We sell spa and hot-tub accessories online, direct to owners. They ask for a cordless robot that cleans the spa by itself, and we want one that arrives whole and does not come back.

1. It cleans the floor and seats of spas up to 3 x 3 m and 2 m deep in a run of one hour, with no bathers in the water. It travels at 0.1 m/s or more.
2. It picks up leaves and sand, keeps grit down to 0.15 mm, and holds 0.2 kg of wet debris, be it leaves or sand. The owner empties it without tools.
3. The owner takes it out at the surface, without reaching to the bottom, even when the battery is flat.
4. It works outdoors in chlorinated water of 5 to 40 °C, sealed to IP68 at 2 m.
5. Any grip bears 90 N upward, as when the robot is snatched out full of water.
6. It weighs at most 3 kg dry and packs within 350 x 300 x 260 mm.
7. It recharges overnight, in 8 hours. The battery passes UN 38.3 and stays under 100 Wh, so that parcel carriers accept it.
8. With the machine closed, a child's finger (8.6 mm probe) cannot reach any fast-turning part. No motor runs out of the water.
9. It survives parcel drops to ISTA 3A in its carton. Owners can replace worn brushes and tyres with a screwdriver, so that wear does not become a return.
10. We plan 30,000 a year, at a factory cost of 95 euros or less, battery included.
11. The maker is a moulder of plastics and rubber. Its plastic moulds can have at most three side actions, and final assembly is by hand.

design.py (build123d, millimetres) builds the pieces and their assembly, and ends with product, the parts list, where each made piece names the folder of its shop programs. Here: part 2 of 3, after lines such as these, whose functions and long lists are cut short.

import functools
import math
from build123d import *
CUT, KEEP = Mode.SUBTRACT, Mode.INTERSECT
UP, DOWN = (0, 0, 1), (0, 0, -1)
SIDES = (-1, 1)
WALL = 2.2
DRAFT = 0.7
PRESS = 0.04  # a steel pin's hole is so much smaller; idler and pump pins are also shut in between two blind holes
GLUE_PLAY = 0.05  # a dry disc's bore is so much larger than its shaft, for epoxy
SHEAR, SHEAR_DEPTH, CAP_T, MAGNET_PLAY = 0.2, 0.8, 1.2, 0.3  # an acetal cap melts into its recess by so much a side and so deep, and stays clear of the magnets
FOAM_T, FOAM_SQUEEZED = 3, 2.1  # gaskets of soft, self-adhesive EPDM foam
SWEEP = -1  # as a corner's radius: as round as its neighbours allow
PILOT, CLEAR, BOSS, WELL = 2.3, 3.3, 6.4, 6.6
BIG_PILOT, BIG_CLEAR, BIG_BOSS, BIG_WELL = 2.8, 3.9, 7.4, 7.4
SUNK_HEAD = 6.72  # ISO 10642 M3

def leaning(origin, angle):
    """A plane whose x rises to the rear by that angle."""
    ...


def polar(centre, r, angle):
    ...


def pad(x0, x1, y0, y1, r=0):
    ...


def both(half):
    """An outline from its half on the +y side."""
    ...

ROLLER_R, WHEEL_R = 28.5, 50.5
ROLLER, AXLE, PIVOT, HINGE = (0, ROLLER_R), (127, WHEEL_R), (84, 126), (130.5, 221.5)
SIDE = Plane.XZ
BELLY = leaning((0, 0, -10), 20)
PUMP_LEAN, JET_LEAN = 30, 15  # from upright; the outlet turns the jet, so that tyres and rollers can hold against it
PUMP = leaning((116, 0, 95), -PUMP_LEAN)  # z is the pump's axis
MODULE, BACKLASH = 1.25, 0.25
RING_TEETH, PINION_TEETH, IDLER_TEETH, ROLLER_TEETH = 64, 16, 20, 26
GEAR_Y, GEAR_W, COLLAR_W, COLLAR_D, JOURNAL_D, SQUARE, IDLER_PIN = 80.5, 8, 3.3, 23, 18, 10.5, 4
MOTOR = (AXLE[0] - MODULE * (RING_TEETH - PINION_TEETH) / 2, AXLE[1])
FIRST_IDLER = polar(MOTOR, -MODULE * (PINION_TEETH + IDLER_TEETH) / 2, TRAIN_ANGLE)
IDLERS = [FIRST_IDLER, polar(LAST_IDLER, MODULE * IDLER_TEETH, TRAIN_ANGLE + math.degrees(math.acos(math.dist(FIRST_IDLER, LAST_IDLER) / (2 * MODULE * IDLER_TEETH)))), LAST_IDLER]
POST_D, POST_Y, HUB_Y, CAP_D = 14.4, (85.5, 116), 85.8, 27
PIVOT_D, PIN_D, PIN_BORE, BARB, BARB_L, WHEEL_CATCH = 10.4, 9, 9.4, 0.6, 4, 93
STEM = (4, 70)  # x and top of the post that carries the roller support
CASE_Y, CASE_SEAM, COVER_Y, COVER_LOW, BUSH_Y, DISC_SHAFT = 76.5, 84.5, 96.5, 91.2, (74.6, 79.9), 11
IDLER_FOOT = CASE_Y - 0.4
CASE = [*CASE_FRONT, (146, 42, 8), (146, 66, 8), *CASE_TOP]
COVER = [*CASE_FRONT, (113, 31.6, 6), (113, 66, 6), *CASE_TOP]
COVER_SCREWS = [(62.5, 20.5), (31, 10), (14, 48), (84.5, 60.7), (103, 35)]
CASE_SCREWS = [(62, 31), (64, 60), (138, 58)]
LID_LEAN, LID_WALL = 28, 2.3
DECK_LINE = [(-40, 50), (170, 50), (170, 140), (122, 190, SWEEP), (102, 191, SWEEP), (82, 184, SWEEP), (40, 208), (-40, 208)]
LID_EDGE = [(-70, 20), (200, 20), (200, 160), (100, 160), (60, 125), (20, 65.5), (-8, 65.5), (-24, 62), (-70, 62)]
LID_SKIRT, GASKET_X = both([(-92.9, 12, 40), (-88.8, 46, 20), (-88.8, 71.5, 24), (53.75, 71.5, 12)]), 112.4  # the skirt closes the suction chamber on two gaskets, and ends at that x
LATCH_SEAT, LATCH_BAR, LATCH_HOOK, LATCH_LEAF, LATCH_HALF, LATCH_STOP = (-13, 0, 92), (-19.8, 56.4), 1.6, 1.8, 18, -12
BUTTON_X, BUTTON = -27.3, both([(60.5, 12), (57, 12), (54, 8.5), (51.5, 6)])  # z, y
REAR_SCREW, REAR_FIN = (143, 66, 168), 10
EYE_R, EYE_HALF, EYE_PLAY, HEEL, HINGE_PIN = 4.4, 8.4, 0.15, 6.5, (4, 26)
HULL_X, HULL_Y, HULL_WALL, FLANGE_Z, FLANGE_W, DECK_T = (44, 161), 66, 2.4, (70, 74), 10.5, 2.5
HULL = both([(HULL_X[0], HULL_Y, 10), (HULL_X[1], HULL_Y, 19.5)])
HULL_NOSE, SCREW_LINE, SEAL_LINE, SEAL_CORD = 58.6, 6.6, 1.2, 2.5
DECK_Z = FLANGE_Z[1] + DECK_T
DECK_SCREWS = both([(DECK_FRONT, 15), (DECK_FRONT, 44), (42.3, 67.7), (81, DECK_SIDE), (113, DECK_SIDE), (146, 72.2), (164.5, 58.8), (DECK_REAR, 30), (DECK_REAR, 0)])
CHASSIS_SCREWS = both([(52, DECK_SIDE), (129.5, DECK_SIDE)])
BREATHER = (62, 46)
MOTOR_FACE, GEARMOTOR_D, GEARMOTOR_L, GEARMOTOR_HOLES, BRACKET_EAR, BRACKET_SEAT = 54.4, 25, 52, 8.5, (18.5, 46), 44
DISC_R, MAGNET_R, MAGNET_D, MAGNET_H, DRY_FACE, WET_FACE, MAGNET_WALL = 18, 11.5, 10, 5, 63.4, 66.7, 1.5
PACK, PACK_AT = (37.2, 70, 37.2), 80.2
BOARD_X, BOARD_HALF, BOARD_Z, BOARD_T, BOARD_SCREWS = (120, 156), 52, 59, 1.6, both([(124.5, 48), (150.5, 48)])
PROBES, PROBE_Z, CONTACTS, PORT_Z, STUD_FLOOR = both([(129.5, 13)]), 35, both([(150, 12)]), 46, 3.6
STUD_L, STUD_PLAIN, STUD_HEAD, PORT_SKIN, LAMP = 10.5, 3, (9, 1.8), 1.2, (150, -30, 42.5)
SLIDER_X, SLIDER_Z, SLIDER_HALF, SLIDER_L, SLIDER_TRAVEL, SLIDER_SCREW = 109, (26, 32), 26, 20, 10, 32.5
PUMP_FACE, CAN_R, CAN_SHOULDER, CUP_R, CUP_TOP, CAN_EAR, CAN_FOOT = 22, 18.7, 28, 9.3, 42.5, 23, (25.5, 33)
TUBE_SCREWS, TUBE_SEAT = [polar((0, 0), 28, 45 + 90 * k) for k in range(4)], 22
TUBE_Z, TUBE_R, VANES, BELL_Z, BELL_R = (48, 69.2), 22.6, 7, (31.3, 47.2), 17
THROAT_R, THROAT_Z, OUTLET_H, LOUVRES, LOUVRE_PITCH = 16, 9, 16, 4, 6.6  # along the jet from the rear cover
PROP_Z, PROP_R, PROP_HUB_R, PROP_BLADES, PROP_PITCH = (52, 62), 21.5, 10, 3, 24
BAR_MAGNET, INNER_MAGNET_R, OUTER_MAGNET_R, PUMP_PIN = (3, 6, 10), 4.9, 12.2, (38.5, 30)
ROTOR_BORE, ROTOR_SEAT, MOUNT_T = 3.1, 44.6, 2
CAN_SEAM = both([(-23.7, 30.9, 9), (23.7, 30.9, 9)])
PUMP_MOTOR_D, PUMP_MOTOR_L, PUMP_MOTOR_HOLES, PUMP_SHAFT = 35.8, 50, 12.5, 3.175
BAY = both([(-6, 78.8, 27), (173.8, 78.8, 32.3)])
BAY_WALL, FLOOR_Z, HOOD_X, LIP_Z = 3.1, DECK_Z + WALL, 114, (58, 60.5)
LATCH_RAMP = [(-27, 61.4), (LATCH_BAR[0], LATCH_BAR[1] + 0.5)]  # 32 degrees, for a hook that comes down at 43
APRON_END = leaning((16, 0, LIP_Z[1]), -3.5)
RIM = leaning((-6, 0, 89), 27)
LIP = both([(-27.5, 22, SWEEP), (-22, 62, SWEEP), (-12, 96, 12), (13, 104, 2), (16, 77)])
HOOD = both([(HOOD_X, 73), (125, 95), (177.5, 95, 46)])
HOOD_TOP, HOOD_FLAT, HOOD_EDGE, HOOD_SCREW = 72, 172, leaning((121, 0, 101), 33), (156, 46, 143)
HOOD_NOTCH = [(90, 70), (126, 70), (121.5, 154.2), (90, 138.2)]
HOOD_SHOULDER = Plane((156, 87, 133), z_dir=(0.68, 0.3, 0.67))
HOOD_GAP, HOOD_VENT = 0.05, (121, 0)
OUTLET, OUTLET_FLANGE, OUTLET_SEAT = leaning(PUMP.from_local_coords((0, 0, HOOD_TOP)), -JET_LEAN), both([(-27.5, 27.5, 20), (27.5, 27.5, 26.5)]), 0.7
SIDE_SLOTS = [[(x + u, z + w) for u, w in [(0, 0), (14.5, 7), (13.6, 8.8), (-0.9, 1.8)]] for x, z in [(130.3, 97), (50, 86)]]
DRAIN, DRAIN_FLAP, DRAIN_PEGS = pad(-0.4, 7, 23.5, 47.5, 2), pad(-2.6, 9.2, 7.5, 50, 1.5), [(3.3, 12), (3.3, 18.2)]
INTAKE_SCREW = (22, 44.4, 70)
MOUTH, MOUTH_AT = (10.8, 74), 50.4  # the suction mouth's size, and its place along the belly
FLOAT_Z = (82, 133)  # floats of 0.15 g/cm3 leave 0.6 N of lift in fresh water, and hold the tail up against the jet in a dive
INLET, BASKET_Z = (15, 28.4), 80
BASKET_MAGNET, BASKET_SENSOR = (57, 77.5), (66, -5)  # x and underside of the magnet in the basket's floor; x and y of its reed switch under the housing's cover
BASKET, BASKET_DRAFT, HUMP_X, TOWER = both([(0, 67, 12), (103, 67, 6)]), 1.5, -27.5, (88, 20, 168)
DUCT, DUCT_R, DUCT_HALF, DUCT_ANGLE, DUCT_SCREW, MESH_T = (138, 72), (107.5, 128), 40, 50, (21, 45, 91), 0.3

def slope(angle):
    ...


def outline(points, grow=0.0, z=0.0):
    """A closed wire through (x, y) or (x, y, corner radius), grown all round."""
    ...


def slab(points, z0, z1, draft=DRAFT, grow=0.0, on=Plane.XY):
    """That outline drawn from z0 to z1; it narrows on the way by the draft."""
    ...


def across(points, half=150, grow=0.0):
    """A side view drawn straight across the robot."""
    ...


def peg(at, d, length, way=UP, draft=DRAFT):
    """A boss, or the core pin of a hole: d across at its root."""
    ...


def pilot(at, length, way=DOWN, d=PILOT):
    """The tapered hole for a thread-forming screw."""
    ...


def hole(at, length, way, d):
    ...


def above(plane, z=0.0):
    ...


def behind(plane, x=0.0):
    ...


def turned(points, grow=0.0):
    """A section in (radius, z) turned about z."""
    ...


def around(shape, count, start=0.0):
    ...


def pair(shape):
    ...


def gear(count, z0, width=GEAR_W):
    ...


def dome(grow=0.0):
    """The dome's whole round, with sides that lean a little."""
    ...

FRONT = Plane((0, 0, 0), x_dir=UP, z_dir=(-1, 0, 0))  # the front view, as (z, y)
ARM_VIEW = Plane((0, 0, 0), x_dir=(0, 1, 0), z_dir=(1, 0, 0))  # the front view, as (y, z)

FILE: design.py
PINION_END = GEAR_Y + 2 * GEAR_W + COLLAR_W
SHAFT_TIP = PINION_END - 3


def flatted(z0, z1, grow=0.0):
    """The wet disc's shaft where it has two flats."""
    return peg((0, 0, z0), DISC_SHAFT - 0.2 + 2 * grow, z1 - z0, UP, 0.55).intersect(slab(pad(-4.4, 4.4, -9, 9), z0, z1, 0.55, grow)).solid()


def make_pinion():
    """Two pinions with a collar between them, which runs in the side cover."""
    with BuildPart() as pinion:
        add([gear(PINION_TEETH, GEAR_Y), peg((0, 0, GEAR_Y + GEAR_W), COLLAR_D, COLLAR_W, UP, 2), gear(PINION_TEETH, PINION_END - GEAR_W)])
        add(flatted(GEAR_Y, SHAFT_TIP, 0.08), mode=CUT)
        add(hole((0, 0, PINION_END), 4, DOWN, BIG_CLEAR), mode=CUT)
    return pinion.part


MAGNET_PLACES = [polar((0, 0), MAGNET_R, 45 + 90 * k) for k in range(4)]
DISC_HOLLOW = both([(6.3, 1.7, 0.6), (11, 2.1, 3), (15.4, 4.4, 0.8)])
WET_FLOOR, DRY_FLOOR = WET_FACE + 0.9, DRY_FACE - 0.8
WET_BACK, DRY_BACK, CAP_SEAT = WET_FLOOR + MAGNET_H + MAGNET_PLAY, DRY_FLOOR - MAGNET_H - MAGNET_PLAY, (5.9, DISC_R - 1.1)


def make_wet_disc():
    with BuildPart() as disc:
        add(peg((0, 0, WET_FACE), 2 * DISC_R + 0.2, WET_BACK + CAP_T - WET_FACE))
        add(cap_recess(*CAP_SEAT, WET_BACK, 1), mode=CUT)
        add([peg((0, 0, WET_BACK), DISC_SHAFT, GEAR_Y - 0.1 - WET_BACK, UP, 0.55), flatted(GEAR_Y - 0.1, SHAFT_TIP)])
        add([peg((*at, WET_FLOOR), MAGNET_D + 0.1, WET_BACK - WET_FLOOR, UP, -DRAFT) for at in MAGNET_PLACES], mode=CUT)
        add(around(slab(DISC_HOLLOW, WET_BACK, WET_FACE + 1.5), 4), mode=CUT)
        add(peg((0, 0, WET_FACE), 7.6, 19, UP, 3), mode=CUT)
        add(pilot((0, 0, SHAFT_TIP), 12, DOWN, BIG_PILOT), mode=CUT)
    return disc.part


def weld_cap(inner, outer, z):
    """A ring for that recess; its rims melt into the steps at the recess's floor."""
    with BuildPart() as cap:
        add(turned(pad(inner - SHEAR, outer + SHEAR, z, z + CAP_T)))
    return cap.part


def cap_recess(inner, outer, floor, way):
    """A shear joint on both rims: a lead-in that centres the cap, and a step below it."""
    rim = lambda r, hand: [(r + hand * out, floor + way * up) for out, up in ((0, 0), (0, SHEAR_DEPTH - 0.25), (SHEAR + 0.05, SHEAR_DEPTH), (SHEAR + 0.07, CAP_T + 0.5))]
    return turned([*rim(outer, 1), *rim(inner, -1)[::-1]])


def make_magnet_cap():
    return weld_cap(*CAP_SEAT, WET_BACK)


def make_dry_disc():
    """Pushed home to the end of the shaft's flat, and bonded there against the coupling's pull; the magnets go in from behind, and pull against their floor."""
    with BuildPart() as disc:
        add(peg((0, 0, DRY_BACK), 2 * DISC_R, DRY_FACE - DRY_BACK))
        add([peg((*at, DRY_FLOOR), MAGNET_D + 0.05, DRY_FLOOR - DRY_BACK, DOWN, -DRAFT) for at in MAGNET_PLACES], mode=CUT)
        add(around(slab(DISC_HOLLOW, DRY_BACK, DRY_FACE - 1.4), 4), mode=CUT)
        add([d_shaft(DRY_BACK - 1, DRY_FACE + 1, GLUE_PLAY / 2), peg((0, 0, DRY_BACK), 4.6, 0.35, UP, 45).cut(behind(Plane.XY, 1.5 + GLUE_PLAY / 2))], mode=CUT)
    return disc.part


def d_shaft(z0, z1, grow=0.0, d=4):
    """A motor's shaft with its flat, 0.5 deep."""
    return peg((0, 0, z0), d + 2 * grow, z1 - z0, UP, 0).cut(behind(Plane.XY, d / 2 - 0.5 + grow))


def make_left_gear_case():
    """Inner half of the arm: it carries the gear pins, the wet disc's bush and the wheel's post."""
    floor = CASE_Y + WALL
    with BuildPart() as case:
        add(slab(CASE, CASE_SEAM, CASE_Y))
        add(slab(CASE, CASE_SEAM, floor, grow=-2), mode=CUT)
        add([peg((*at, CASE_Y + 1), BOSS + 0.4, CASE_SEAM - CASE_Y - 1) for at in COVER_SCREWS])
        add([peg((*at, CASE_SEAM), BOSS - 0.2, GEAR_Y + GEAR_W - CASE_SEAM) for at in COVER_SCREWS])
        add([Pos(COVER_SCREWS[k]) * Rot(Z=angle) * slab(pad(0, reach, -2.6, 2.6), CASE_Y + 1, CASE_SEAM) for k, angle, reach in ((0, -70, 4.6), (1, -90, 4.6), (2, 95, 4.6), (3, 90, 4.4))])  # ties to the wall
        add([Pos(AXLE) * Rot(Z=angle) * slab(pad(0, reach, -0.9, 0.9), CASE_Y + 1, CASE_SEAM) for angle, reach in ((90, 14.4), (0, 17.9), (-72.5, 12.7))])  # ribs round the wheel's post
        add([boss for at in IDLERS for boss in (peg((*at, floor), 8, GEAR_Y - 0.3 - floor), peg((*at, CASE_Y), 8, 1.8, DOWN))])
        add([peg((*ROLLER, floor), JOURNAL_D + 4.4, GEAR_Y - 0.3 - floor), peg((*MOTOR, floor), DISC_SHAFT + 5, BUSH_Y[1] - floor), peg((*MOTOR, CASE_Y), DISC_SHAFT + 5, CASE_Y - BUSH_Y[0], DOWN)])
        add([peg((*AXLE, floor), 20, POST_Y[0] - floor), peg((*AXLE, POST_Y[0]), POST_D, POST_Y[1] + 1.2 - POST_Y[0])])
        add([peg((*AXLE, CASE_Y), 15.5, 7), peg((*AXLE, CASE_Y), 11.2, WHEEL_CATCH - CASE_Y), peg((*AXLE, WHEEL_CATCH), PIN_BORE - 0.1, 26, UP, -0.55)], mode=CUT)
        add([peg((*ROLLER, GEAR_Y), JOURNAL_D + 0.5, 5, DOWN), peg((*MOTOR, BUSH_Y[0]), DISC_SHAFT + 0.45, 7)], mode=CUT)
        add([pilot((*at, GEAR_Y + GEAR_W), GEAR_Y + GEAR_W - CASE_Y - 1.5) for at in COVER_SCREWS], mode=CUT)
        add([hole((*at, IDLER_FOOT), 5, UP, IDLER_PIN - PRESS) for at in IDLERS], mode=CUT)
        add([hole((*at, floor), 3, DOWN, BIG_CLEAR) for at in CASE_SCREWS], mode=CUT)
    return case.part


def make_right_gear_case():
    with BuildPart() as case:
        add(make_left_gear_case().mirror(Plane.XY))
    return case.part


def cover_body(grow=0.0):
    """The side cover's body, which steps down behind the tyre."""
    with BuildPart() as body:
        add(slab(COVER, CASE_SEAM, COVER_Y + grow, 1, grow))
        fillet(body.faces().sort_by(Axis.Z)[-1].edges(), max(2.4 + grow, 0.4))
        add(peg((*AXLE, COVER_LOW + grow), 2 * (WHEEL_R + 1.5 - grow), 9, UP, -2), mode=CUT)
    return body.part


def cover_seat(at):
    """A screw behind the tyre sits deeper."""
    return GEAR_Y + GEAR_W + (2 if at[0] < MOTOR[0] - 25 else 1)


def make_left_side_cover():
    seat = GEAR_Y + GEAR_W
    with BuildPart() as cover:
        add(cover_body())
        add(cover_body(-2), mode=CUT)
        with BuildPart(mode=Mode.PRIVATE) as inside:
            add([peg((*at, seat), WELL + 2.8, 9, UP, -DRAFT) for at in COVER_SCREWS])
            add(peg((*FIRST_IDLER, seat), MODULE * (IDLER_TEETH + 2) + 1, 0.5, UP), mode=CUT)  # clears the idler's teeth
            add([peg((*at, seat + 0.3), 8, 9, UP, -DRAFT) for at in IDLERS])
            add(peg((*ROLLER, seat + 0.3), JOURNAL_D + 4.4, 9, UP, -DRAFT))
            add(cover_body(-1), mode=KEEP)
        add(inside.part)
        add([peg((*at, cover_seat(at)), WELL - 0.4, 9, UP, -DRAFT) for at in COVER_SCREWS], mode=CUT)
        add([hole((*at, seat), 3, UP, CLEAR) for at in COVER_SCREWS], mode=CUT)
        add([hole((*at, seat), 1.8, UP, IDLER_PIN + 0.15) for at in IDLERS], mode=CUT)
        add([peg((*ROLLER, seat), JOURNAL_D + 0.5, 9), peg((*MOTOR, seat), COLLAR_D + 0.5, 4, UP, 0)], mode=CUT)
    return cover.part


def make_right_side_cover():
    with BuildPart() as cover:
        add(make_left_side_cover().mirror(Plane.XY))
    return cover.part


# ---- Sealed housing and pump ----

BELLY_SIDE = Plane(BELLY.origin, x_dir=BELLY.x_dir, z_dir=SIDE.z_dir)
SLIDER_WAY = [(SLIDER_X + x, y) for x, y in [(-7, -SLIDER_HALF), (7, -SLIDER_HALF), (7, SLIDER_L + SLIDER_TRAVEL - SLIDER_HALF), (3, SLIDER_L + SLIDER_TRAVEL - SLIDER_HALF), (3, SLIDER_HALF), (-3, SLIDER_HALF), (-3, SLIDER_L + SLIDER_TRAVEL - SLIDER_HALF), (-7, SLIDER_L + SLIDER_TRAVEL - SLIDER_HALF)]]
PORT = pad(CONTACTS[0][0] - 6.5, CONTACTS[0][0] + 6.5, -19, 19, 6)
STUDS = [*((*at, PROBE_Z) for at in PROBES), *((*at, PORT_Z) for at in CONTACTS)]
FLANGE_BOSSES = [(DECK_SCREWS, 6), (CHASSIS_SCREWS, 8)]
BRACKET_SCREWS = [(MOTOR[0] + a * BRACKET_EAR[0], s * BRACKET_EAR[1]) for s in SIDES for a in SIDES]


def belly(grow=0.0):
    return slab([(HULL_NOSE, 0, 8), (220, 0), (220, 140), (HULL_NOSE, 140)], -90, 90, 0, grow, BELLY_SIDE)


def hull_body(grow=0.0):
    return slab(HULL, FLANGE_Z[1], 0, 0.6, grow).intersect(belly(grow)).solid()


def ring(at, d):
    return pad(at[0] - d / 2, at[0] + d / 2, at[1] - d / 2, at[1] + d / 2, 0.47 * d)


def through_belly(points, z0, z1, grow=0.0):
    """A boss on both sides of the belly, each side drafted for its half of the mould."""
    inside = above(BELLY, HULL_WALL / 2)
    return [slab(points, z0, z1, 0.6, grow).intersect(inside).solid(), slab(points, z1, z0, 0.6, grow).cut(inside)]


def make_hull():
    """The dry housing's tub; no shaft passes through it."""
    top = FLANGE_Z[1]
    with BuildPart() as hull:
        add([hull_body(), Solid.make_loft([outline(HULL, FLANGE_W, top), outline(HULL, FLANGE_W - 0.05, FLANGE_Z[0] + 0.3), outline(HULL, -1, FLANGE_Z[0])], ruled=True)])
        add([peg((*at, FLANGE_Z[0] + 1), BOSS, length, DOWN) for points, length in FLANGE_BOSSES for at in points])
        add([peg((x, s * CASE_Y, z), BIG_BOSS, 11.5, (0, -s, 0), -DRAFT) for x, z in CASE_SCREWS for s in SIDES])
        add(hull_body(-HULL_WALL), mode=CUT)
        add(slab(HULL, top, 0, 0.6, -MAGNET_WALL).intersect(belly(-HULL_WALL)).solid().intersect(slab(pad(MOTOR[0] - DISC_R - 3, MOTOR[0] + DISC_R + 3, -70, 70), top, 0)).solid(), mode=CUT)
        with BuildPart(mode=Mode.PRIVATE) as inside:
            add([peg((*at, BRACKET_SEAT), BOSS - 0.2, 30, DOWN, -0.55) for at in BRACKET_SCREWS])
            add([peg((*at, BOARD_Z), BOSS - 0.2, 28, DOWN, -0.55) for at in BOARD_SCREWS])
            add(pair(slab(pad(40, 72, PACK[1] / 2 + 0.6, PACK[1] / 2 + 1.8), 38, 5, -0.55)))  # the pack's cradle
            add(slab(pad(89.8, 91.2, -25, 25), 33, 15, -0.55))
            add([rib for s in SIDES for rib in pair(slab(pad(MOTOR[0] + s * 22.4 - 0.7, MOTOR[0] + s * 22.4 + 0.7, MOTOR_FACE + 2.5, 70), BRACKET_SEAT + 4, 15, -0.55))])  # hold the brackets against the magnets' pull
            add(hull_body(-HULL_WALL / 2), mode=KEEP)
        add(inside.part)
        add(through_belly(SLIDER_WAY, SLIDER_Z[0], SLIDER_Z[1] + WALL, WALL) + through_belly(PORT, PORT_Z - 5, PORT_Z + STUD_FLOOR + 1, 1.9) + through_belly(ring(LAMP, 10.5), LAMP[2], LAMP[2] + 6))
        for s in SIDES:
            add(through_belly(ring((SLIDER_X, s * SLIDER_SCREW), BOSS), SLIDER_Z[0], SLIDER_Z[0] + 10) + through_belly(ring(PROBES[s > 0], 15), PROBE_Z, PROBE_Z + 6.5))
        add([slab(SLIDER_WAY, *SLIDER_Z, 0.55, 0.06), slab(PORT, PORT_Z - 6, PORT_Z), slab(PORT, PORT_Z + STUD_FLOOR, BOARD_Z - 3, -DRAFT)], mode=CUT)
        add([peg((*at, PROBE_Z + STUD_FLOOR), 10.6, 6, UP, -DRAFT) for at in PROBES], mode=CUT)
        add([*(peg(at, 6.8, 1.15, UP, 0) for at in STUDS), *(hole(at, 5, UP, 3.2) for at in STUDS), hole(LAMP, 7, UP, 6.1)], mode=CUT)
        add([slab(pad(x - 2.8, x + 2.8, y + s * (STUD_HEAD[0] / 2 + 0.15), y + s * (STUD_HEAD[0] / 2 + 1.35)), z + 0.5, z - 1.3) for x, y, z in STUDS for s in SIDES])  # keep the studs from turning
        add(slab(pad(CONTACTS[0][0] + 3.5, CONTACTS[0][0] + 7, 2, 4), PORT_Z + 0.5, PORT_Z - 5))  # key: the charger's plug, held by its magnet, fits one way only
        add(peg((CONTACTS[0][0], 0, PORT_Z + PORT_SKIN), MAGNET_D + 0.1, MAGNET_H, UP, -DRAFT), mode=CUT)
        add([pilot((*at, top), length + 1.8) for points, length in FLANGE_BOSSES for at in points], mode=CUT)
        add([pilot((x, s * CASE_Y, z), 9.5, (0, -s, 0), BIG_PILOT) for x, z in CASE_SCREWS for s in SIDES], mode=CUT)
        add([pilot((x, y, z), z - (x + 4) * slope(20) + 7.5) for points, z in ((BRACKET_SCREWS, BRACKET_SEAT), (BOARD_SCREWS, BOARD_Z)) for x, y in points], mode=CUT)
        add([pilot((SLIDER_X, s * SLIDER_SCREW, SLIDER_Z[0]), 8.2, UP) for s in SIDES], mode=CUT)
        add(slab(HULL, top, top - 0.76 * SEAL_CORD, 0, SEAL_LINE + 1.6).cut(slab(HULL, top, 60, 0, SEAL_LINE - 1.6)), mode=CUT)
    return hull.part


def pedestal(grow=0.0):
    foot, head = outline(pad(76, 147, -35.5, 35.5, 9), grow, FLANGE_Z[1]), PUMP * outline(pad(-26, 26, -33.5, 33.5, 9), grow, grow)
    return Solid.make_loft([foot, head], ruled=True)


def deck_hole():
    return slab(pad(97.2, 133.8, -28, 28, 12), 70, 120, 0)


def can_seam(width, height, flank):
    """A bead on the pedestal's top, so wide at its root."""
    return slab(CAN_SEAM, -0.2, height, flank, width / 2 + 0.2 * slope(flank)).cut(slab(CAN_SEAM, -0.3, height + 0.1, -flank, -width / 2 - 0.3 * slope(flank)))


def make_housing_cover():
    with BuildPart() as cover:
        add([slab(HULL, FLANGE_Z[1], DECK_Z, 0, FLANGE_W), pedestal()])
        add(Location(PUMP) * can_seam(1.5, 1, 33))  # energy director, whose tip melts down by 0.4 in the can's groove
        add(slab(HULL, FLANGE_Z[1], FLANGE_Z[1] - 2.8, 3, -HULL_WALL - 0.25).cut(slab(HULL, FLANGE_Z[1], 70, 0, -HULL_WALL - 2)))  # locating lip
        add([pedestal(-WALL), deck_hole().intersect(pedestal(0.5)).solid()], mode=CUT)
        add([slab(pad(54, 70, y - 0.9, y + 0.9), FLANGE_Z[1], 45, 0.55).intersect(above(BELLY, HULL_WALL + PACK[2] + 2.1)).solid() for y in (-24, 0, 24)])  # press the pack's pad
        add([*(hole((*at, DECK_Z), DECK_T, DOWN, CLEAR) for at in DECK_SCREWS + CHASSIS_SCREWS), hole((*BREATHER, DECK_Z), DECK_T, DOWN, 10)], mode=CUT)
    return cover.part


def can_room(grow=0.0):
    """The room in the pump can: for the motor, its mount's ears and the inner rotor."""
    with BuildPart() as room:
        add([peg((0, 0, 0), 2 * (CAN_R + grow), CAN_SHOULDER + grow), slab(pad(-4.4, 4.4, -CAN_EAR - 4.4, CAN_EAR + 4.4, 4), 0, PUMP_FACE + MOUNT_T + grow, grow=grow)])
        add(peg((0, 0, CAN_SHOULDER), 2 * (CUP_R + 0.6 * grow), CUP_TOP + grow - CAN_SHOULDER, UP, 0.55))
    return room.part


def make_pump_can():
    """Closes the housing over the pump motor; the magnets couple through its thin cup."""
    seat = PUMP_FACE + MOUNT_T
    with BuildPart() as can:
        add([can_room(2), slab(pad(-CAN_FOOT[0], CAN_FOOT[0], -CAN_FOOT[1], CAN_FOOT[1], 8.5), 0, WALL, 0)])
        add(pair(slab(pad(-BOSS / 2, BOSS / 2, CAN_EAR - BOSS / 2, CAN_EAR + BOSS / 2, 2.6), seat, seat + 10)))
        add([peg((*at, 0), BOSS + 0.3, TUBE_SEAT, UP, 0.55) for at in TUBE_SCREWS])
        add([can_room(), can_seam(1.7, 0.6, 10)], mode=CUT)
        add([peg((0, 0, CUP_TOP), 6.6, 5.5, DOWN), peg((0, 0, CUP_TOP + 1), 7.6, ROTOR_SEAT - CUP_TOP - 1)])
        add([pilot((0, s * CAN_EAR, seat), 8.4, UP) for s in SIDES], mode=CUT)
        add([pilot((*at, TUBE_SEAT), TUBE_SEAT - 2) for at in TUBE_SCREWS], mode=CUT)
        add(hole((0, 0, PUMP_PIN[0]), 10, UP, 3 - PRESS), mode=CUT)
    return can.part


def make_pump_mount():
    with BuildPart() as mount:
        with BuildSketch(Plane.XY.offset(PUMP_FACE)):
            Circle(CAN_R - 0.5)
            SlotOverall(2 * CAN_EAR + 7.6, 7.6, rotation=90)
            Circle(6.55, mode=CUT)
            with Locations([(s * PUMP_MOTOR_HOLES, 0) for s in SIDES] + [(0, s * CAN_EAR) for s in SIDES]):
                Circle(CLEAR / 2, mode=CUT)
        extrude(amount=MOUNT_T)
    return mount.part


def bar_magnet_seats(r, z, count=4):
    return around(slab(pad(r, r + BAR_MAGNET[0], -BAR_MAGNET[1] / 2, BAR_MAGNET[1] / 2), z + BAR_MAGNET[2], z - 1, -0.55, 0.03), count)


def make_inner_rotor():
    with BuildPart() as rotor:
        add([peg((0, 0, BELL_Z[0]), 16.6, 2, DOWN, 0), peg((0, 0, BELL_Z[0] - 2), 8, 2, DOWN, 0)])
        add(slab([polar((0, 0), INNER_MAGNET_R / math.cos(math.radians(32)), 90 * k + a) for k in range(4) for a in (-32, 32)], BELL_Z[0], BELL_Z[0] + BAR_MAGNET[2], 0.55))
        add([peg((0, 0, 35.5), 7.5, 8, UP, -DRAFT), d_shaft(26, 36, 0.04, PUMP_SHAFT)], mode=CUT)
    return rotor.part


def rotor_stem(z0, z1, grow=0.0):
    return peg((0, 0, z0), 8.4 + 2 * grow, z1 - z0, UP, 0.55).intersect(slab(pad(-3.4, 3.4, -6, 6), z0, z1, 0.55, grow)).solid()


BELL_BORE = CUP_R + 1.75
BELL_SEAT, BELL_MAGNET_Z = (BELL_BORE + 0.85, BELL_R - 1), BELL_Z[0] + CAP_T + MAGNET_PLAY

def make_outer_rotor():
    """A bell that runs 0.55 clear of the can's cup; its drilled bore lets the rim move by 0.13."""
    low, top = BELL_Z
    with BuildPart() as rotor:
        add([peg((0, 0, low), 2 * BELL_R, top - low - 3), Solid.make_cone(BELL_R - 0.16, BELL_R - 3, 3, Plane.XY.offset(top - 3)), peg((0, 0, top), 9.6, PROP_Z[0] - top), rotor_stem(PROP_Z[0], PROP_Z[1] + 1)])
        add([peg((0, 0, low), 2 * BELL_BORE, top - 2 - low), *bar_magnet_seats(OUTER_MAGNET_R, BELL_MAGNET_Z, 8), cap_recess(*BELL_SEAT, low + CAP_T, -1)], mode=CUT)
        add(hole((0, 0, low), 40, UP, ROTOR_BORE), mode=CUT)
    return rotor.part


def make_rotor_cap():
    return weld_cap(*BELL_SEAT, BELL_Z[0])


BLADE, BLADE_EDGE = [(7.5, 6.2, 2.1), (15, 6.7, 1.7), (PROP_R + 0.5, 7, 1.4)], 0.7  # radius, half chord, thickness along the shaft


def blade_z(r, y):
    """The height of a blade's chord."""
    return sum(PROP_Z) / 2 - PROP_PITCH * y / (2 * math.pi * r)


def under_blade():
    low = PROP_Z[0] - 1
    return Solid.make_loft([ARM_VIEW * outline([(0.05 - c, low), (0.05 - c, blade_z(r, -c)), (c - 0.05, blade_z(r, c)), (c - 0.05, low)], z=r) for r, c, t in BLADE])


def blade_section(r, c, t):
    """Flat on top, where it presses, and an arc beneath."""
    at = lambda y, drop: ARM_VIEW.from_local_coords((y, blade_z(r, y) + BLADE_EDGE / 2 - drop, r))
    corners = [at(-c, BLADE_EDGE), at(-c, 0), at(c, 0), at(c, BLADE_EDGE)]
    return Wire([*(Edge.make_line(a, b) for a, b in zip(corners, corners[1:])), Edge.make_three_point_arc(corners[-1], at(0, t), corners[0])])


def make_propeller():
    low, top = PROP_Z
    with BuildPart() as propeller:
        blade = Solid.make_loft([blade_section(*section) for section in BLADE])
        add(around(blade.intersect(peg((0, 0, 0), 2 * PROP_R, 90, UP, 0).rotate(Axis.Z, 180)).solid(), PROP_BLADES))
        add([peg((0, 0, low), 2 * PROP_HUB_R, top - low), *around(peg((0, 0, low), 2 * PROP_HUB_R + 0.05, top - low, UP, -DRAFT).intersect(under_blade()).solid(), PROP_BLADES)])
        add([rotor_stem(low, top + 1, -0.05), turned([(6, low + 1.8), (PROP_HUB_R - 1.8, low + 1.8), (PROP_HUB_R - 1.65, top + 1), (5.85, top + 1)])], mode=CUT)
    return propeller.part


def tube_windows(grow=0.0):
    return around(slab([(3, 0), (30, -19.5), (30, 19.5)], TUBE_SEAT, TUBE_Z[0] + grow, grow=grow), 4)


def make_thrust_tube():
    """Shrouds the propeller; its vanes straighten the flow and hold the top of the pin."""
    top, hub = TUBE_Z[1], PROP_Z[1] + 1.5
    with BuildPart() as tube:
        add(turned([(TUBE_R + 2, TUBE_SEAT), (TUBE_R + 1.3, top), (TUBE_R - 0.7, top), (TUBE_R, TUBE_SEAT)]))
        add([*around(slab(pad(3, TUBE_R + 0.4, -0.7, 0.7), top, hub), VANES), peg((0, 0, top), 7.4, top - hub, DOWN), peg((0, 0, top), 7.4, 1.2, UP, 30)])
        add(around(slab(pad(TUBE_R + 0.2, 31.5, -4, 4, 2), TUBE_SEAT, TUBE_SEAT + 2.4, 0), 4, 45))
        add(tube_windows(), mode=CUT)
        add([peg((0, 0, hub), 3.16, sum(PUMP_PIN) + 0.3 - hub, UP, 0.6), peg((0, 0, hub), 4.1, 0.6, UP, 45), *(hole((*at, TUBE_SEAT), 3, UP, CLEAR) for at in TUBE_SCREWS)], mode=CUT)
    return tube.part


TUBE_GASKET = (2 * TUBE_R - 2.2, 2 * TUBE_R + 3.8)


def make_tube_gasket():
    with BuildPart() as foam:
        add(turned(pad(*(d / 2 for d in TUBE_GASKET), 0, FOAM_T)))
    return foam.part


def outlet_seat(grow=0.0):
    """The part of the outlet's flange that is sunk in the rear cover; its two fuller corners clock it."""
    return slab(OUTLET_FLANGE, HOOD_TOP + 0.1, HOOD_TOP - OUTLET_SEAT, 35, grow, PUMP)


def outlet_bend(grow=0.0, rise=0.0):
    """From the thrust tube's bore to the throat."""
    return Solid.make_loft([Wire.make_circle(TUBE_R - 0.8 + grow, PUMP.offset(HOOD_TOP - OUTLET_SEAT + rise)), Wire.make_circle(THROAT_R + grow, OUTLET.offset(THROAT_Z + rise))], ruled=True)


def make_outlet():
    """Turns the jet to 15 degrees from upright and narrows it to 670 mm2; slots of 5.4 between its louvres keep a child's finger out."""
    throat, length = OUTLET.from_local_coords((0, 0, THROAT_Z)), OUTLET_H - THROAT_Z
    with BuildPart() as outlet:
        add([outlet_seat(), slab(OUTLET_FLANGE, HOOD_TOP + 0.1, HOOD_TOP + 1.3, 20, on=PUMP), outlet_bend(2.4, 1), peg(throat + OUTLET.z_dir, 2 * THROAT_R + 4.8, length - 1, OUTLET.z_dir)])
        add([outlet_bend(), peg(throat, 2 * THROAT_R, length, OUTLET.z_dir, -1.5)], mode=CUT)
        with BuildPart(mode=Mode.PRIVATE) as louvres:
            places = [(k - (LOUVRES - 1) / 2) * LOUVRE_PITCH for k in range(LOUVRES)]
            add([slab(pad(x - 0.6, x + 0.6, -25, 25), THROAT_Z, z, 1.2, on=OUTLET) for x in places for z in (OUTLET_H - 1, THROAT_Z - 4)])
            add(outlet_bend(0.6).fuse(peg(throat, 2 * THROAT_R + 1.2, length, OUTLET.z_dir, 0)), mode=KEEP)
        add(louvres.part)
    return outlet.part


def make_motor_bracket():
    seat = BRACKET_SEAT - MOTOR[1]
    x, y = BRACKET_EAR
    with BuildPart() as bracket:
        add(slab([(-x - 4.6, seat - 0.1), (-14, seat - 0.1), (-8, -13.5, 6), (8, -13.5, 6), (14, seat - 0.1), (x + 4.6, seat - 0.1), (x + 4.6, seat + 4), (10, 13.5, 6), (-10, 13.5, 6), (-x - 4.6, seat + 4)], MOTOR_FACE, MOTOR_FACE + 2.4, 0))
        add([slab(pad(s * x - 4.5, s * x + 4.5, seat, seat + 2.4), MOTOR_FACE, y - 4, 0.55, 0.05) for s in SIDES])
        add([slab(pad(s * x - CLEAR / 2, s * x + CLEAR / 2, seat - 1, seat + 3), y - 5, y + CLEAR / 2, 0.6, 0.08) for s in SIDES], mode=CUT)
        add([hole((0, 0, MOTOR_FACE), 3, UP, 7.15), *(hole((s * GEARMOTOR_HOLES, 0, MOTOR_FACE), 3, UP, CLEAR) for s in SIDES)], mode=CUT)
        add([peg((s * GEARMOTOR_HOLES, 0, MOTOR_FACE + 2.4), SUNK_HEAD, 2, DOWN, 45) for s in SIDES], mode=CUT)
    return bracket.part


def make_slider():
    """Start slider: its magnet closes the reed switch behind the belly, and its spring brings it back."""
    with BuildPart() as slider:
        add(slab(pad(-6.75, 6.75, -SLIDER_L / 2, SLIDER_L / 2, 1), 0.1, 5.7))
        add(slab(pad(-2, 2, -4, 4, 1), 0.1, -5.2, 3))
        add([peg((0, 0, 2.5), 8.1, 4, UP, -DRAFT), *(slab(pad(-5, 5, s * 5.4, s * 8.4), 5.7, 1.8) for s in SIDES)], mode=CUT)
    return slider.part


def make_slider_plate():
    middle = (SLIDER_L + SLIDER_TRAVEL) / 2 - SLIDER_HALF
    with BuildPart() as plate:
        with BuildSketch():
            RectangleRounded(18.4, 2 * SLIDER_SCREW + 10, 3)
            with Locations((0, middle)):
                RectangleRounded(4.6, SLIDER_TRAVEL + 9, 1, mode=CUT)
            with Locations([(0, s * SLIDER_SCREW) for s in SIDES]):
                Circle(CLEAR / 2, mode=CUT)
        extrude(amount=-WALL)
    return plate.part


SPRING_L, SPRING_D, SPRING_WIRE = 2 * SLIDER_HALF - SLIDER_L, 5.2, 0.45


def make_slider_spring():
    with BuildPart() as spring:
        add(turned(pad(SPRING_D / 2 - SPRING_WIRE, SPRING_D / 2, 0, SPRING_L)))
    return spring.part


def make_contact_stud():
    """Water probe and charge contact, M3 with a flat hexagon head."""
    with BuildPart() as stud:
        with BuildSketch():
            RegularPolygon(STUD_HEAD[0] / 2, 6, major_radius=False)
        extrude(amount=-STUD_HEAD[1])
        Cylinder(1.5, STUD_L, align=(Align.CENTER, Align.CENTER, Align.MIN))
    return stud.part


def make_light_guide():
    """A lens that stands out under the rear overhang, beside the charge port."""
    with BuildPart() as guide:
        add(turned([(0, -5), (3.7, -5, 3), (3.9, 0), (3, 0), (2.96, 2.6), (1.7, 2.6), (1.58, -3, 1.2), (0, -3)]))
    return guide.part


def make_main_board():
    with BuildPart() as board:
        with BuildSketch():
            RectangleRounded(BOARD_X[1] - BOARD_X[0], 2 * BOARD_HALF, 3)
            with Locations([(x - sum(BOARD_X) / 2, y) for x, y in BOARD_SCREWS]):
                Circle(1.6, mode=CUT)
            for y, poles in ((PUMP_PLUG, 2), (BATTERY_PLUG, 3)):
                with Locations((POWER_X - BOARD_CENTRE, y)), GridLocations(0, POWER_PITCH, 1, poles):
                    Circle(0.85, mode=CUT)
        extrude(amount=BOARD_T)
    return board.part


PAD, PAD_T = pad(-11, 11, -30, 30, 2), 3


def make_pack_pad():
    with BuildPart() as foam:
        add(slab(PAD, 0, PAD_T, 0))
    return foam.part


# ---- Chassis ----


@functools.cache
def hood_body(grow=0.0):
    with BuildPart() as body:
        add(slab(HOOD, 95, HOOD_FLAT + grow, 0.8, grow + 0.4))
        add(dome(grow - 5.4), mode=KEEP)
        add([above(PUMP, HOOD_TOP + grow), *pair(above(HOOD_SHOULDER, grow))], mode=CUT)
    return body.part


def make_chassis():
    """The basket's bay, with the lip over the roller."""
    x, y, z = HOOD_SCREW
    with BuildPart() as chassis:
        add(slab(BAY, DECK_Z, 175, 0.55))
        add(slab(BAY, FLOOR_Z, 176, -0.55, -BAY_WALL), mode=CUT)
        add(above(RIM), mode=CUT)
        add(slab(pad(HOOD_X + 10, 200, -100, 100), 124, 180, -1).cut(hood_body(-WALL - HOOD_GAP)), mode=CUT)
        add([slab(pad(0, 25, -24, 24), TUBE_Z[0], HOOD_TOP, 0, on=PUMP), *(cut for slot in SIDE_SLOTS for cut in pair(slab(slot, 77.1, 85, -1, on=SIDE)))], mode=CUT)
        with BuildPart(mode=Mode.PRIVATE) as apron:
            add([slab(BAY, DECK_Z, LIP_Z[0], -0.55).cut(behind(APRON_END)), slab(LIP, *LIP_Z, 0)])
            add(slab(BAY, DECK_Z, LIP_Z[0] - 1, -0.55, -2.4), mode=CUT)
            add(across([(-26.9, LIP_Z[0]), (-26.8, LATCH_BAR[1] + 0.7), (LATCH_BAR[0] - 3.3, LATCH_BAR[1] + 0.7), LATCH_BAR, (LATCH_BAR[0], LIP_Z[0])], LATCH_HALF + 2))  # the bar with the latch's catches
            add(across([(LATCH_RAMP[0][0] - 0.1, LIP_Z[1] - 0.5), *LATCH_RAMP], LATCH_HALF + 0.4))
            add([across([*LATCH_RAMP, (LATCH_BAR[0], 50), (LATCH_STOP, 50), (LATCH_STOP, 62), (LATCH_RAMP[0][0], 62)], LATCH_HALF + 0.4), slab(pad(-30, LATCH_STOP, -BUTTON[0][1] - 0.4, BUTTON[0][1] + 0.4), 50, 62, 0)], mode=CUT)
        add([apron.part, *pair(slab(pad(-23, -16, 27, 31), LIP_Z[1], LID_EDGE[-1][1], 0))])
        add([gusset for x in (5, 11) for gusset in pair(slab(pad(x - 0.7, x + 0.7, 60, 90), LIP_Z[1] - 1, 72, 0.55).cut(slab(BAY, DECK_Z, LIP_Z[0], -0.55, -1.2), above(Plane((0, 87, LIP_Z[1]), z_dir=(0, 0.6, 1)))))])
        add(slab(both([(44, 58, 4), (52, 68, 4), (141, 68, 4), (150, 38, 4), (163, 38, 4)]), DECK_Z, FLOOR_Z, 0), mode=CUT)  # open to the housing's cover
        add([peg((*at, DECK_Z), 6, WALL, UP, 0) for at in DECK_SCREWS], mode=CUT)
        add([slab(pad(*INLET, -MOUTH[1] / 2, MOUTH[1] / 2, 2), FLOOR_Z, BASKET_Z, 0, 2), peg((STEM[0], 0, DECK_Z), WELL + 3.4, DECK_Z - STEM[1], DOWN)])
        add([peg((x, s * y, FLOOR_Z), 9.4, z - 10 - FLOOR_Z) for s in SIDES] + [peg((x, s * y, z - 10), BOSS + 0.3, 10) for s in SIDES])
        add(pair(slab(pad(x, BAY[1][0] - 1.2, y - 1.5, y + 1.5), FLOOR_Z, z - 1, 0.55).intersect(hood_body(-WALL - 0.6).fuse(slab(BAY, DECK_Z, 120))).solid()))  # ribs from the posts to the wall
        add([slab(pad(*INLET, -MOUTH[1] / 2, MOUTH[1] / 2, 2), BASKET_Z, DECK_Z), peg((STEM[0], 0, STEM[1] + WALL), WELL, 10, UP, -DRAFT), hole((STEM[0], 0, STEM[1]), 3, UP, CLEAR)], mode=CUT)
        add([peg((x, s * y, DECK_Z), 6, z - 12 - DECK_Z) for s in SIDES] + [pilot((x, s * y, z), 9) for s in SIDES], mode=CUT)
        add([peg((INTAKE_SCREW[0], s * INTAKE_SCREW[1], DECK_Z), BOSS, DECK_Z - INTAKE_SCREW[2], DOWN) for s in SIDES] + [pin for at in DRAIN_PEGS for pin in pair(peg((*at, DECK_Z), 3.3, FLAP_T, DOWN, 0))])
        add([pilot((INTAKE_SCREW[0], s * INTAKE_SCREW[1], INTAKE_SCREW[2]), 7.8, UP) for s in SIDES], mode=CUT)
        add([*(hole((*at, DECK_Z), WALL, UP, CLEAR) for at in CHASSIS_SCREWS), *pair(slab(DRAIN, DECK_Z, FLOOR_Z, 0))], mode=CUT)
    return chassis.part


def outlet_hole():
    with BuildPart() as outlet:
        with BuildSketch(Plane((PUMP.from_local_coords((0, 0, HOOD_TOP - WALL / 2)).X, 0, 130))):
            Ellipse((TUBE_R + 2.1) * math.cos(math.radians(PUMP_LEAN)) + 0.6, TUBE_R + 2.1)
        extrude(amount=50)
    return outlet.part


def hood_tail():
    """Over the bay's rear corners the cover runs on below its sloping edge."""
    return slab(BAY, 124, 150, 0, 1).intersect(behind(Plane.XY, HOOD_SCREW[0] - 2)).solid()


def make_rear_cover():
    x, y, z = HOOD_SCREW
    with BuildPart() as hood:
        add(hood_body())
        add(hood_body(-WALL), mode=CUT)
        add(above(HOOD_EDGE).fuse(hood_tail()), mode=KEEP)
        add(across(HOOD_NOTCH), mode=CUT)
        add([peg((x, s * y, z), WELL + 3.4, 20, UP, -DRAFT).intersect(hood_body(-1)).solid() for s in SIDES])
        for s in SIDES:  # bosses for the rear handle
            at = (REAR_SCREW[0], s * REAR_SCREW[1], REAR_SCREW[2])
            add([peg(at, BIG_BOSS, 17, DOWN, -DRAFT).cut(hood_body(-1)), peg((*at[:2], at[2] - 15), BIG_BOSS, 13, UP, -DRAFT).intersect(hood_body(-1)).solid()])
            add(slab(pad(at[0], at[0] + REAR_FIN, at[1] - 0.7, at[1] + 0.7), at[2], 135, -0.55).cut(hood_body(-1)))
            add([pilot(at, 12, DOWN, BIG_PILOT), peg((x, s * y, z + WALL), WELL, 20, UP, -DRAFT), hole((x, s * y, z), 3, UP, CLEAR)], mode=CUT)
        add(pair(slab([(147, 84), (154, 81), (158, 90.5, 1), (151.5, 93, 1)], 115, 136, 5).intersect(above(HOOD_EDGE)).solid().cut(hood_body(-1), above(HOOD_EDGE, 4.4))))  # lugs
        with BuildPart(mode=Mode.PRIVATE) as upstand:  # backs the gasket
            add(slab(pad(HOOD_X + 0.8, HOOD_X + 2.7, -69, 69), HOOD_FLAT - 1.5, 190, 0.6))
            add(dome(-LID_WALL - 1.6), mode=KEEP)
            add(across(DECK_LINE, grow=-LID_WALL - 1.6), mode=KEEP)
        add(upstand.part)
        add(pair(slab(pad(HOOD_X, 140, 76.4, 77.8), 148, 175, -0.55).intersect(above(RIM, HOOD_GAP)).solid().intersect(hood_body(-1)).solid()))  # ribs down to the bay's walls
        add([outlet_hole(), outlet_seat(0.08), peg((*HOOD_VENT, HOOD_FLAT - WALL), 1.9, WALL, UP, -0.5)], mode=CUT)  # the small hole lets the air out
    return hood.part


BASKET_GASKET = both([(-1.3, 12, 41), (2.8, 46, 19), (2.8, 74, 26), (133.4, 74), (133.4, 69), (6.8, 69, 21), (6.8, 46, 23), (2.7, 12, 37)])
COVER_GASKET, HOOD_FRONT = both([(0, 76), (34, 76, 22)]), Plane((HOOD_X + 0.35, 0, 149), x_dir=(slope(0.8), 0, 1), z_dir=(-1, 0, slope(0.8)))


def make_basket_gasket():
    """Under the lid's skirt."""
    return cut_out(BASKET_GASKET, FOAM_T)


def make_cover_gasket():
    """Behind the lid's skirt and the basket's flange."""
    return cut_out(COVER_GASKET, FOAM_T)


def make_drain_flap():
    """The suction holds it shut."""
    with BuildPart() as flap:
        add(slab(DRAIN_FLAP, 0, FLAP_T, 0))
        add([hole((*at, 0), FLAP_T, UP, 3) for at in DRAIN_PEGS], mode=CUT)
    return flap.part


def intake_body(grow=0.0):
    return slab(pad(MOUTH_AT - MOUTH[0] / 2, MOUTH_AT + MOUTH[0] / 2, -MOUTH[1] / 2, MOUTH[1] / 2, 2), 2, 90, -0.55, grow, BELLY)


def intake_prism(points, z, grow=0.0):
    """An outline that lies level at z, drawn along the intake's bore."""
    return Solid.extrude(Face(outline(points, grow, z)).moved(Location(-BELLY.z_dir * 6)), BELLY.z_dir * 30)


INTAKE_EAR, INTAKE_TONGUE = pad(INTAKE_SCREW[0] - 4, INTAKE_SCREW[0] + 5, 38.5, INTAKE_SCREW[1] + 4), pad(-1, 14.2, DRAIN_PEGS[0][1] - 3, DRAIN_PEGS[1][1] + 2.5)


def make_intake():
    """Leads from the mouth behind the roller up to the basket; two tongues keep the drain flaps on their pegs."""
    x, y, z = INTAKE_SCREW
    layer = lambda top: slab(pad(-20, 60, -60, 60), top - WALL, top, 0)
    with BuildPart() as intake:
        add([intake_body(1.8), slab(pad(10, 32.8, -39.3, 39.3, 3), DECK_Z - WALL, DECK_Z, 0)])
        add([*pair(intake_prism(INTAKE_EAR, z).intersect(layer(z)).solid()), *pair(intake_prism(INTAKE_TONGUE, DECK_Z - FLAP_T).intersect(layer(DECK_Z - FLAP_T)).solid())])
        add([intake_body(), above(Plane.XY, DECK_Z), *(hole(Vector(x, s * y, z - WALL / 2) - BELLY.z_dir * 2.5, 5, BELLY.z_dir, 3.8) for s in SIDES)], mode=CUT)
    return intake.part


def make_trim_float():
    """Closed-cell foam round a rear post of the chassis."""
    with BuildPart() as foam:
        add(slab([(-12, 7, 3), (12, 7, 3), (12, -7, SWEEP), (-2, -26, SWEEP), (-27.5, -27, 3), (-27.5, 4, 3)], 0, FLOAT_Z[1] - FLOAT_Z[0], 0))
        add([peg((0, 0, 0), 8.3, 52, UP, 0), slab(pad(0, 14, -1.2, 1.2), 0, 52, 0)], mode=CUT)
    return foam.part


# ---- Basket ----

BASKET_WALL = 1.8
BASKET_FLOOR = BASKET_Z + BASKET_WALL
BASKET_SIDE = Plane((0, -BASKET[0][1] + BASKET_WALL, BASKET_Z), x_dir=(1, 0, 0), z_dir=(0, math.cos(math.radians(BASKET_DRAFT)), math.sin(math.radians(BASKET_DRAFT))))
BASKET_OTHER_SIDE = Plane((0, BASKET[0][1] - BASKET_WALL, BASKET_Z), x_dir=(1, 0, 0), z_dir=(0, -math.cos(math.radians(BASKET_DRAFT)), math.sin(math.radians(BASKET_DRAFT))))
BASKET_REAR = Plane((BASKET[1][0] - BASKET_WALL, 0, BASKET_Z), x_dir=(0, -1, 0), z_dir=(-math.cos(math.radians(BASKET_DRAFT)), 0, math.sin(math.radians(BASKET_DRAFT))))
HUMP_FACE = Plane(PUMP.from_local_coords((HUMP_X - BASKET_WALL, 0, 0)), x_dir=PUMP.z_dir, z_dir=-PUMP.x_dir)
SIDE_WINDOWS = [[(17, 84.5, 1), (58, 84.5, 1), (58, 115, 1), (17, 94, 1)], [(63, 84.5, 1), (94, 84.5, 1), (94, 133.5, 1), (63, 117.6, 1)]]
REAR_WINDOW = pad(85, 135, 43.5, 58, 2)
FLAP, FLAP_T, FLAP_LIFT, FLAP_PEGS = pad(12.8, 38.7, -37.5, 37.5, 1.5), 1, 60, [(34, y) for y in (-22, 0, 22)]
FLOOR_WINDOWS = [pad(42, 68, 2, 60, 2), pad(72, 96, 44.5, 60, 2)]


BASKET_CHIN = leaning((6.5, 0, BASKET_Z), -53)  # leads the basket in over the bay's front wall


def basket_body(grow=0.0):
    return slab(BASKET, BASKET_Z - grow, 175, -BASKET_DRAFT, grow + abs(grow) * slope(BASKET_DRAFT)).intersect(above(BASKET_CHIN, -grow)).solid()


def tunnel(grow=0.0):
    """The basket's hollow over the pump."""
    return slab(both([(70, 38), (113, 35.5), (134, 21.5), (150, 21)]), -120, -60, 0, grow, FRONT).intersect(behind(PUMP, HUMP_X - grow)).solid()


def tower(grow=0.0):
    """The hollow of the tower that the basket is lifted by."""
    x, half, top = TOWER
    return slab(pad(x + 1.8, BASKET[1][0] - 1.4, 1.8 - half, half - 1.8, 3), top - BASKET_WALL + grow, 95, -1.5, grow).cut(behind(PUMP, HUMP_X + 0.5 - grow / 2))


def make_basket_float():
    """Closed-cell foam that fills the tower's hollow, so that it needs no air hole past the mesh."""
    with BuildPart() as foam:
        add(tower().cut(behind(PUMP, HUMP_X - 0.5)))
    return foam.part


def make_basket():
    with BuildPart() as basket:
        add(basket_body())
        add(above(RIM, WALL), mode=CUT)
        add(slab(both([(-8.2, 12, 40), (-5.2, 46, 20), (-5.2, 77.6, 29), (GASKET_X - 0.1, 77.6, 1)]), 80, 160, 0).intersect(above(RIM)).solid().cut(above(RIM, WALL)))
        add(basket_body(-BASKET_WALL), mode=CUT)
        add([tunnel(BASKET_WALL).intersect(basket_body(-0.5)).solid(), tower(BASKET_WALL).intersect(basket_body(-0.2)).solid()])
        add([tunnel(), tower()], mode=CUT)
        add([peg((DUCT_SCREW[0], s * DUCT_SCREW[1], BASKET_FLOOR), BOSS, DUCT_SCREW[2] - BASKET_FLOOR) for s in SIDES])
        add([peg((*at, BASKET_FLOOR), 2.9, 3, UP, 0) for at in FLAP_PEGS])
        add([pilot((DUCT_SCREW[0], s * DUCT_SCREW[1], DUCT_SCREW[2]), 8.5) for s in SIDES], mode=CUT)
        add(slab(pad(INLET[0] + 0.5, INLET[1] - 0.9, -35.5, 35.5, 2), BASKET_Z, BASKET_FLOOR, 0), mode=CUT)
        add([across(window, 75).cut(basket_body(-BASKET_WALL - 1)) for window in SIDE_WINDOWS], mode=CUT)
        add([s for window in FLOOR_WINDOWS for s in pair(slab(window, BASKET_Z, BASKET_FLOOR, 0))], mode=CUT)
        add(peg((BASKET_MAGNET[0], 0, BASKET_FLOOR), 11.4, BASKET_FLOOR - BASKET_MAGNET[1] + 0.2, DOWN))  # holds the magnet under the rib between the windows
        add(peg((BASKET_MAGNET[0], 0, BASKET_MAGNET[1] + 3), 8.1, 4, DOWN, -DRAFT), mode=CUT)
        add(pair(slab(REAR_WINDOW, -112, -99.5, 0, on=FRONT)), mode=CUT)
        add(pair(slab([(77, 2.5, 1), (84.5, 2.5, 1), (84.5, 24, 1), (93, 24, 1), (93, 30, 1), (77, 31, 1)], 60, 120, 0).intersect(slab(pad(-60, 40, -40, 40), -3, 1, 0, on=HUMP_FACE)).solid()), mode=CUT)
        add(basket_mesh(), mode=CUT)
    return basket.part


def cut_out(points, thickness=MESH_T):
    with BuildPart() as piece:
        add(slab(points, 0, thickness, 0))
    return piece.part


SIDE_MESH = [(14, 2.5), (96.5, 2.5), (96.5, 57), (14, 15)]
REAR_MESH = pad(-9.5, 9.5, 2.5, 57.5)
FLOOR_MESH = both([(39, 62.5), (98.5, 62.5), (98.5, 42), (70.5, 42)])
HUMP_MESH = both([(-28.5, 33.5), (7.5, 33), (7.5, 22.5), (-9.8, 22.5)])
SUNK = Pos(0, 0, -MESH_T)
SIDE_PLACES, REAR_PLACES = [Location(BASKET_SIDE) * Rot(180, 0, 0), Location(BASKET_OTHER_SIDE) * SUNK], [Location(BASKET_REAR) * Pos(s * 50.75, 0, -MESH_T) for s in SIDES]
FLOOR_PLACE, HUMP_PLACE = Pos(0, 0, BASKET_FLOOR) * SUNK, Location(HUMP_FACE) * SUNK


def basket_mesh():
    panels = [(SIDE_MESH, SIDE_PLACES), (REAR_MESH, REAR_PLACES), (FLOOR_MESH, [FLOOR_PLACE]), (HUMP_MESH, [HUMP_PLACE])]
    return [place * slab(points, 0, MESH_T, 0) for points, places in panels for place in places]


def make_side_mesh():
    return cut_out(SIDE_MESH)


def make_rear_mesh():
    return cut_out(REAR_MESH)


def make_floor_mesh():
    return cut_out(FLOOR_MESH)


def make_hump_mesh():
    return cut_out(HUMP_MESH)


def make_flap():
    """Lifts with the flow and falls shut on the dirt."""
    with BuildPart() as flap:
        add(slab(FLAP, 0, FLAP_T, 0))
        add([hole((*at, 0), FLAP_T, UP, 3) for at in FLAP_PEGS], mode=CUT)
    return flap.part


def duct_arc(points):
    """A section in (radius, y) swept up along the dome."""
    axis = Axis((DUCT[0], 0, DUCT[1]), (0, 1, 0))
    return Solid.revolve(Face(outline([(DUCT[0] - r, y) for r, y in points], z=DUCT[1])), DUCT_ANGLE, axis)


def duct_inside(r):
    return hole((DUCT[0], -70, DUCT[1]), 140, (0, 1, 0), 2 * r)


def make_duct():
    low, high = DUCT_R
    x, y, z = DUCT_SCREW
    with BuildPart() as duct:
        add(duct_arc(both([(high, DUCT_HALF - 0.5), (low, DUCT_HALF)])))
        add(duct_arc(both([(high - 1.6, DUCT_HALF - 2.1), (low - 1, DUCT_HALF - 1.6)])), mode=CUT)
        add(above(leaning((10, 0, BASKET_FLOOR + 0.3), -0.6)), mode=KEEP)
        add(pair(slab(pad(z, z + WALL, DUCT_HALF - 1, y + 4), 4 - x, -36, -0.55, -0.05, FRONT).cut(duct_inside(low))))  # forked ears
        add(pair(slab(pad(z - 1, z + 4, y - CLEAR / 2, y + CLEAR / 2), -x - CLEAR / 2, 5 - x, -DRAFT, on=FRONT)), mode=CUT)
    return duct.part


def make_duct_back():
    low = DUCT_R[0]
    with BuildPart() as back:
        add(duct_arc(both([(low + 1.6, DUCT_HALF - 1.72), (low, DUCT_HALF - 1.68)])))
        add(above(Plane.XY, BASKET_FLOOR + FLAP_T), mode=KEEP)
    return back.part


# ---- Bought parts ----


def pan_screw(d, length, head_d, head_h, tip):
    """A pan head with a cross recess."""
    with BuildPart() as screw:
        add(turned([(0, -length), (d / 2 - 0.4 * tip, -length), (d / 2, tip - length), (d / 2, 0), (head_d / 2, 0), (head_d / 2, head_h, head_h / 2), (0, head_h)]))
        add(slab(pad(-0.55 * d, 0.55 * d, -0.11 * d, 0.11 * d), head_h, 0.4 * head_h, 5), mode=CUT)
        add(slab(pad(-0.11 * d, 0.11 * d, -0.55 * d, 0.55 * d), head_h, 0.4 * head_h, 5), mode=CUT)
    return screw.part


def make_screw():
    return pan_screw(2.9, 9.5, 5.5, 2.4, 2.3)


def make_chassis_screw():
    return pan_screw(2.9, 13, 5.5, 2.4, 2.3)


def make_case_screw():
    return pan_screw(3.5, 9.5, 6.6, 2.9, 2.8)


def make_big_screw():
    return pan_screw(3.5, 13, 6.6, 2.9, 2.8)


def make_gear_motor_screw():
    """Countersunk, with a hexagon socket."""
    with BuildPart() as screw:
        add(turned([(0, -6), (1.2, -6), (1.5, -5.7), (1.5, 1.5 - SUNK_HEAD / 2), (SUNK_HEAD / 2, 0), (0, 0)]))
        add(slab([polar((0, 0), 1.16, 60 * k) for k in range(6)], 0, -1.1, 0), mode=CUT)
    return screw.part


def make_pump_motor_screw():
    return pan_screw(3, 5, 5.6, 2.4, 0.4)


def rod(d, length, edge):
    with BuildPart() as piece:
        Cylinder(d / 2, length, align=(Align.CENTER, Align.CENTER, Align.MIN))
        chamfer(piece.edges().filter_by(GeomType.CIRCLE), edge)
    return piece.part


def make_idler_pin():
    return rod(IDLER_PIN, 14, 0.4)


def make_hinge_pin():
    """Coiled spring pin, ISO 8750, as fitted."""
    with BuildPart() as pin:
        add(rod(*HINGE_PIN, 0.3))
        add(hole((0, 0, 0), HINGE_PIN[1], UP, 2.5), mode=CUT)
    return pin.part


def make_pump_pin():
    return rod(3, PUMP_PIN[1], 0.3)


def make_disc_magnet():
    return rod(MAGNET_D, MAGNET_H, 0.2)


def make_slider_magnet():
    return rod(8, 3, 0.2)


def make_bar_magnet():
    with BuildPart() as magnet:
        Box(*BAR_MAGNET, align=(Align.MIN, Align.CENTER, Align.MIN))
    return magnet.part


def make_thrust_washer():
    with BuildPart() as washer:
        add(turned(pad(DISC_SHAFT / 2 + 0.05, 8.5, 0, 0.5)))
    return washer.part


def make_rotor_washer():
    with BuildPart() as washer:
        add(turned(pad(1.6, 3.5, 0, 0.5)))
    return washer.part


STUD_WASHER_T, NUT_H = 0.8, 2.4


def make_stud_washer():
    with BuildPart() as washer:
        add(turned(pad(1.6, 4.5, 0, STUD_WASHER_T)))
    return washer.part


def make_breather():
    """A self-adhesive membrane outside its hole: it lets the housing breathe, and gives way if a cell vents."""
    with BuildPart() as membrane:
        Cylinder(9.5, 0.3, align=(Align.CENTER, Align.CENTER, Align.MIN))
    return membrane.part


def make_stud_seal():
    with BuildPart() as ring:
        Torus(2.25, 0.75)
    return ring.part


def make_nut():
    with BuildPart() as nut:
        with BuildSketch():
            RegularPolygon(2.75, 6, major_radius=False, rotation=30)
            Circle(1.5, mode=CUT)
        extrude(amount=NUT_H)
    return nut.part


TAG_T, TAG_EYE, TAG_Z = 0.3, 10.5, STUD_FLOOR + STUD_WASHER_T + NUT_H


def make_solder_tag():
    """Clamped between two nuts, so that no plastic carries the contact's pressure."""
    with BuildPart() as tag:
        with BuildSketch():
            Circle(2.75)
            with Locations((TAG_EYE / 2, 0)):
                SlotCenterToCenter(TAG_EYE, 3)
            Circle(1.6, mode=CUT)
            with Locations((TAG_EYE, 0)):
                Circle(0.7, mode=CUT)
        extrude(amount=TAG_T)
    return tag.part


def make_housing_seal():
    with BuildPart() as cord:
        path = outline(HULL, SEAL_LINE)
        with BuildSketch(Plane(path @ 0, z_dir=path % 0)):
            Circle(SEAL_CORD / 2)
        sweep(path=path)
    return cord.part


GEARMOTOR_BACK, GEARMOTOR_TAB = MOTOR_FACE - GEARMOTOR_L, 7.5


def make_gear_motor():
    """25GA-370: spur gearbox and can; two M3 holes in the face; the two tags behind are bent over, and stand at 45 degrees, clear of those of the other motor."""
    with BuildPart() as motor:
        add(turned([(0, GEARMOTOR_BACK - 1.7), (3.2, GEARMOTOR_BACK - 1.7), (3.2, GEARMOTOR_BACK), (12.2, GEARMOTOR_BACK, 0.6), (12.2, MOTOR_FACE - 21), (GEARMOTOR_D / 2, MOTOR_FACE - 21), (GEARMOTOR_D / 2, MOTOR_FACE), (3.5, MOTOR_FACE), (3.5, MOTOR_FACE + 2.5), (2.02, MOTOR_FACE + 2.5), (2.02, MOTOR_FACE - 6), (0, MOTOR_FACE - 6)]))
        add(around(slab(pad(GEARMOTOR_TAB - 0.2, GEARMOTOR_TAB + 0.2, -1, 1), GEARMOTOR_BACK, GEARMOTOR_BACK - 2, 0), 2, 45))
        add([hole((s * GEARMOTOR_HOLES, 0, MOTOR_FACE), 5, DOWN, 3) for s in SIDES], mode=CUT)
    return motor.part
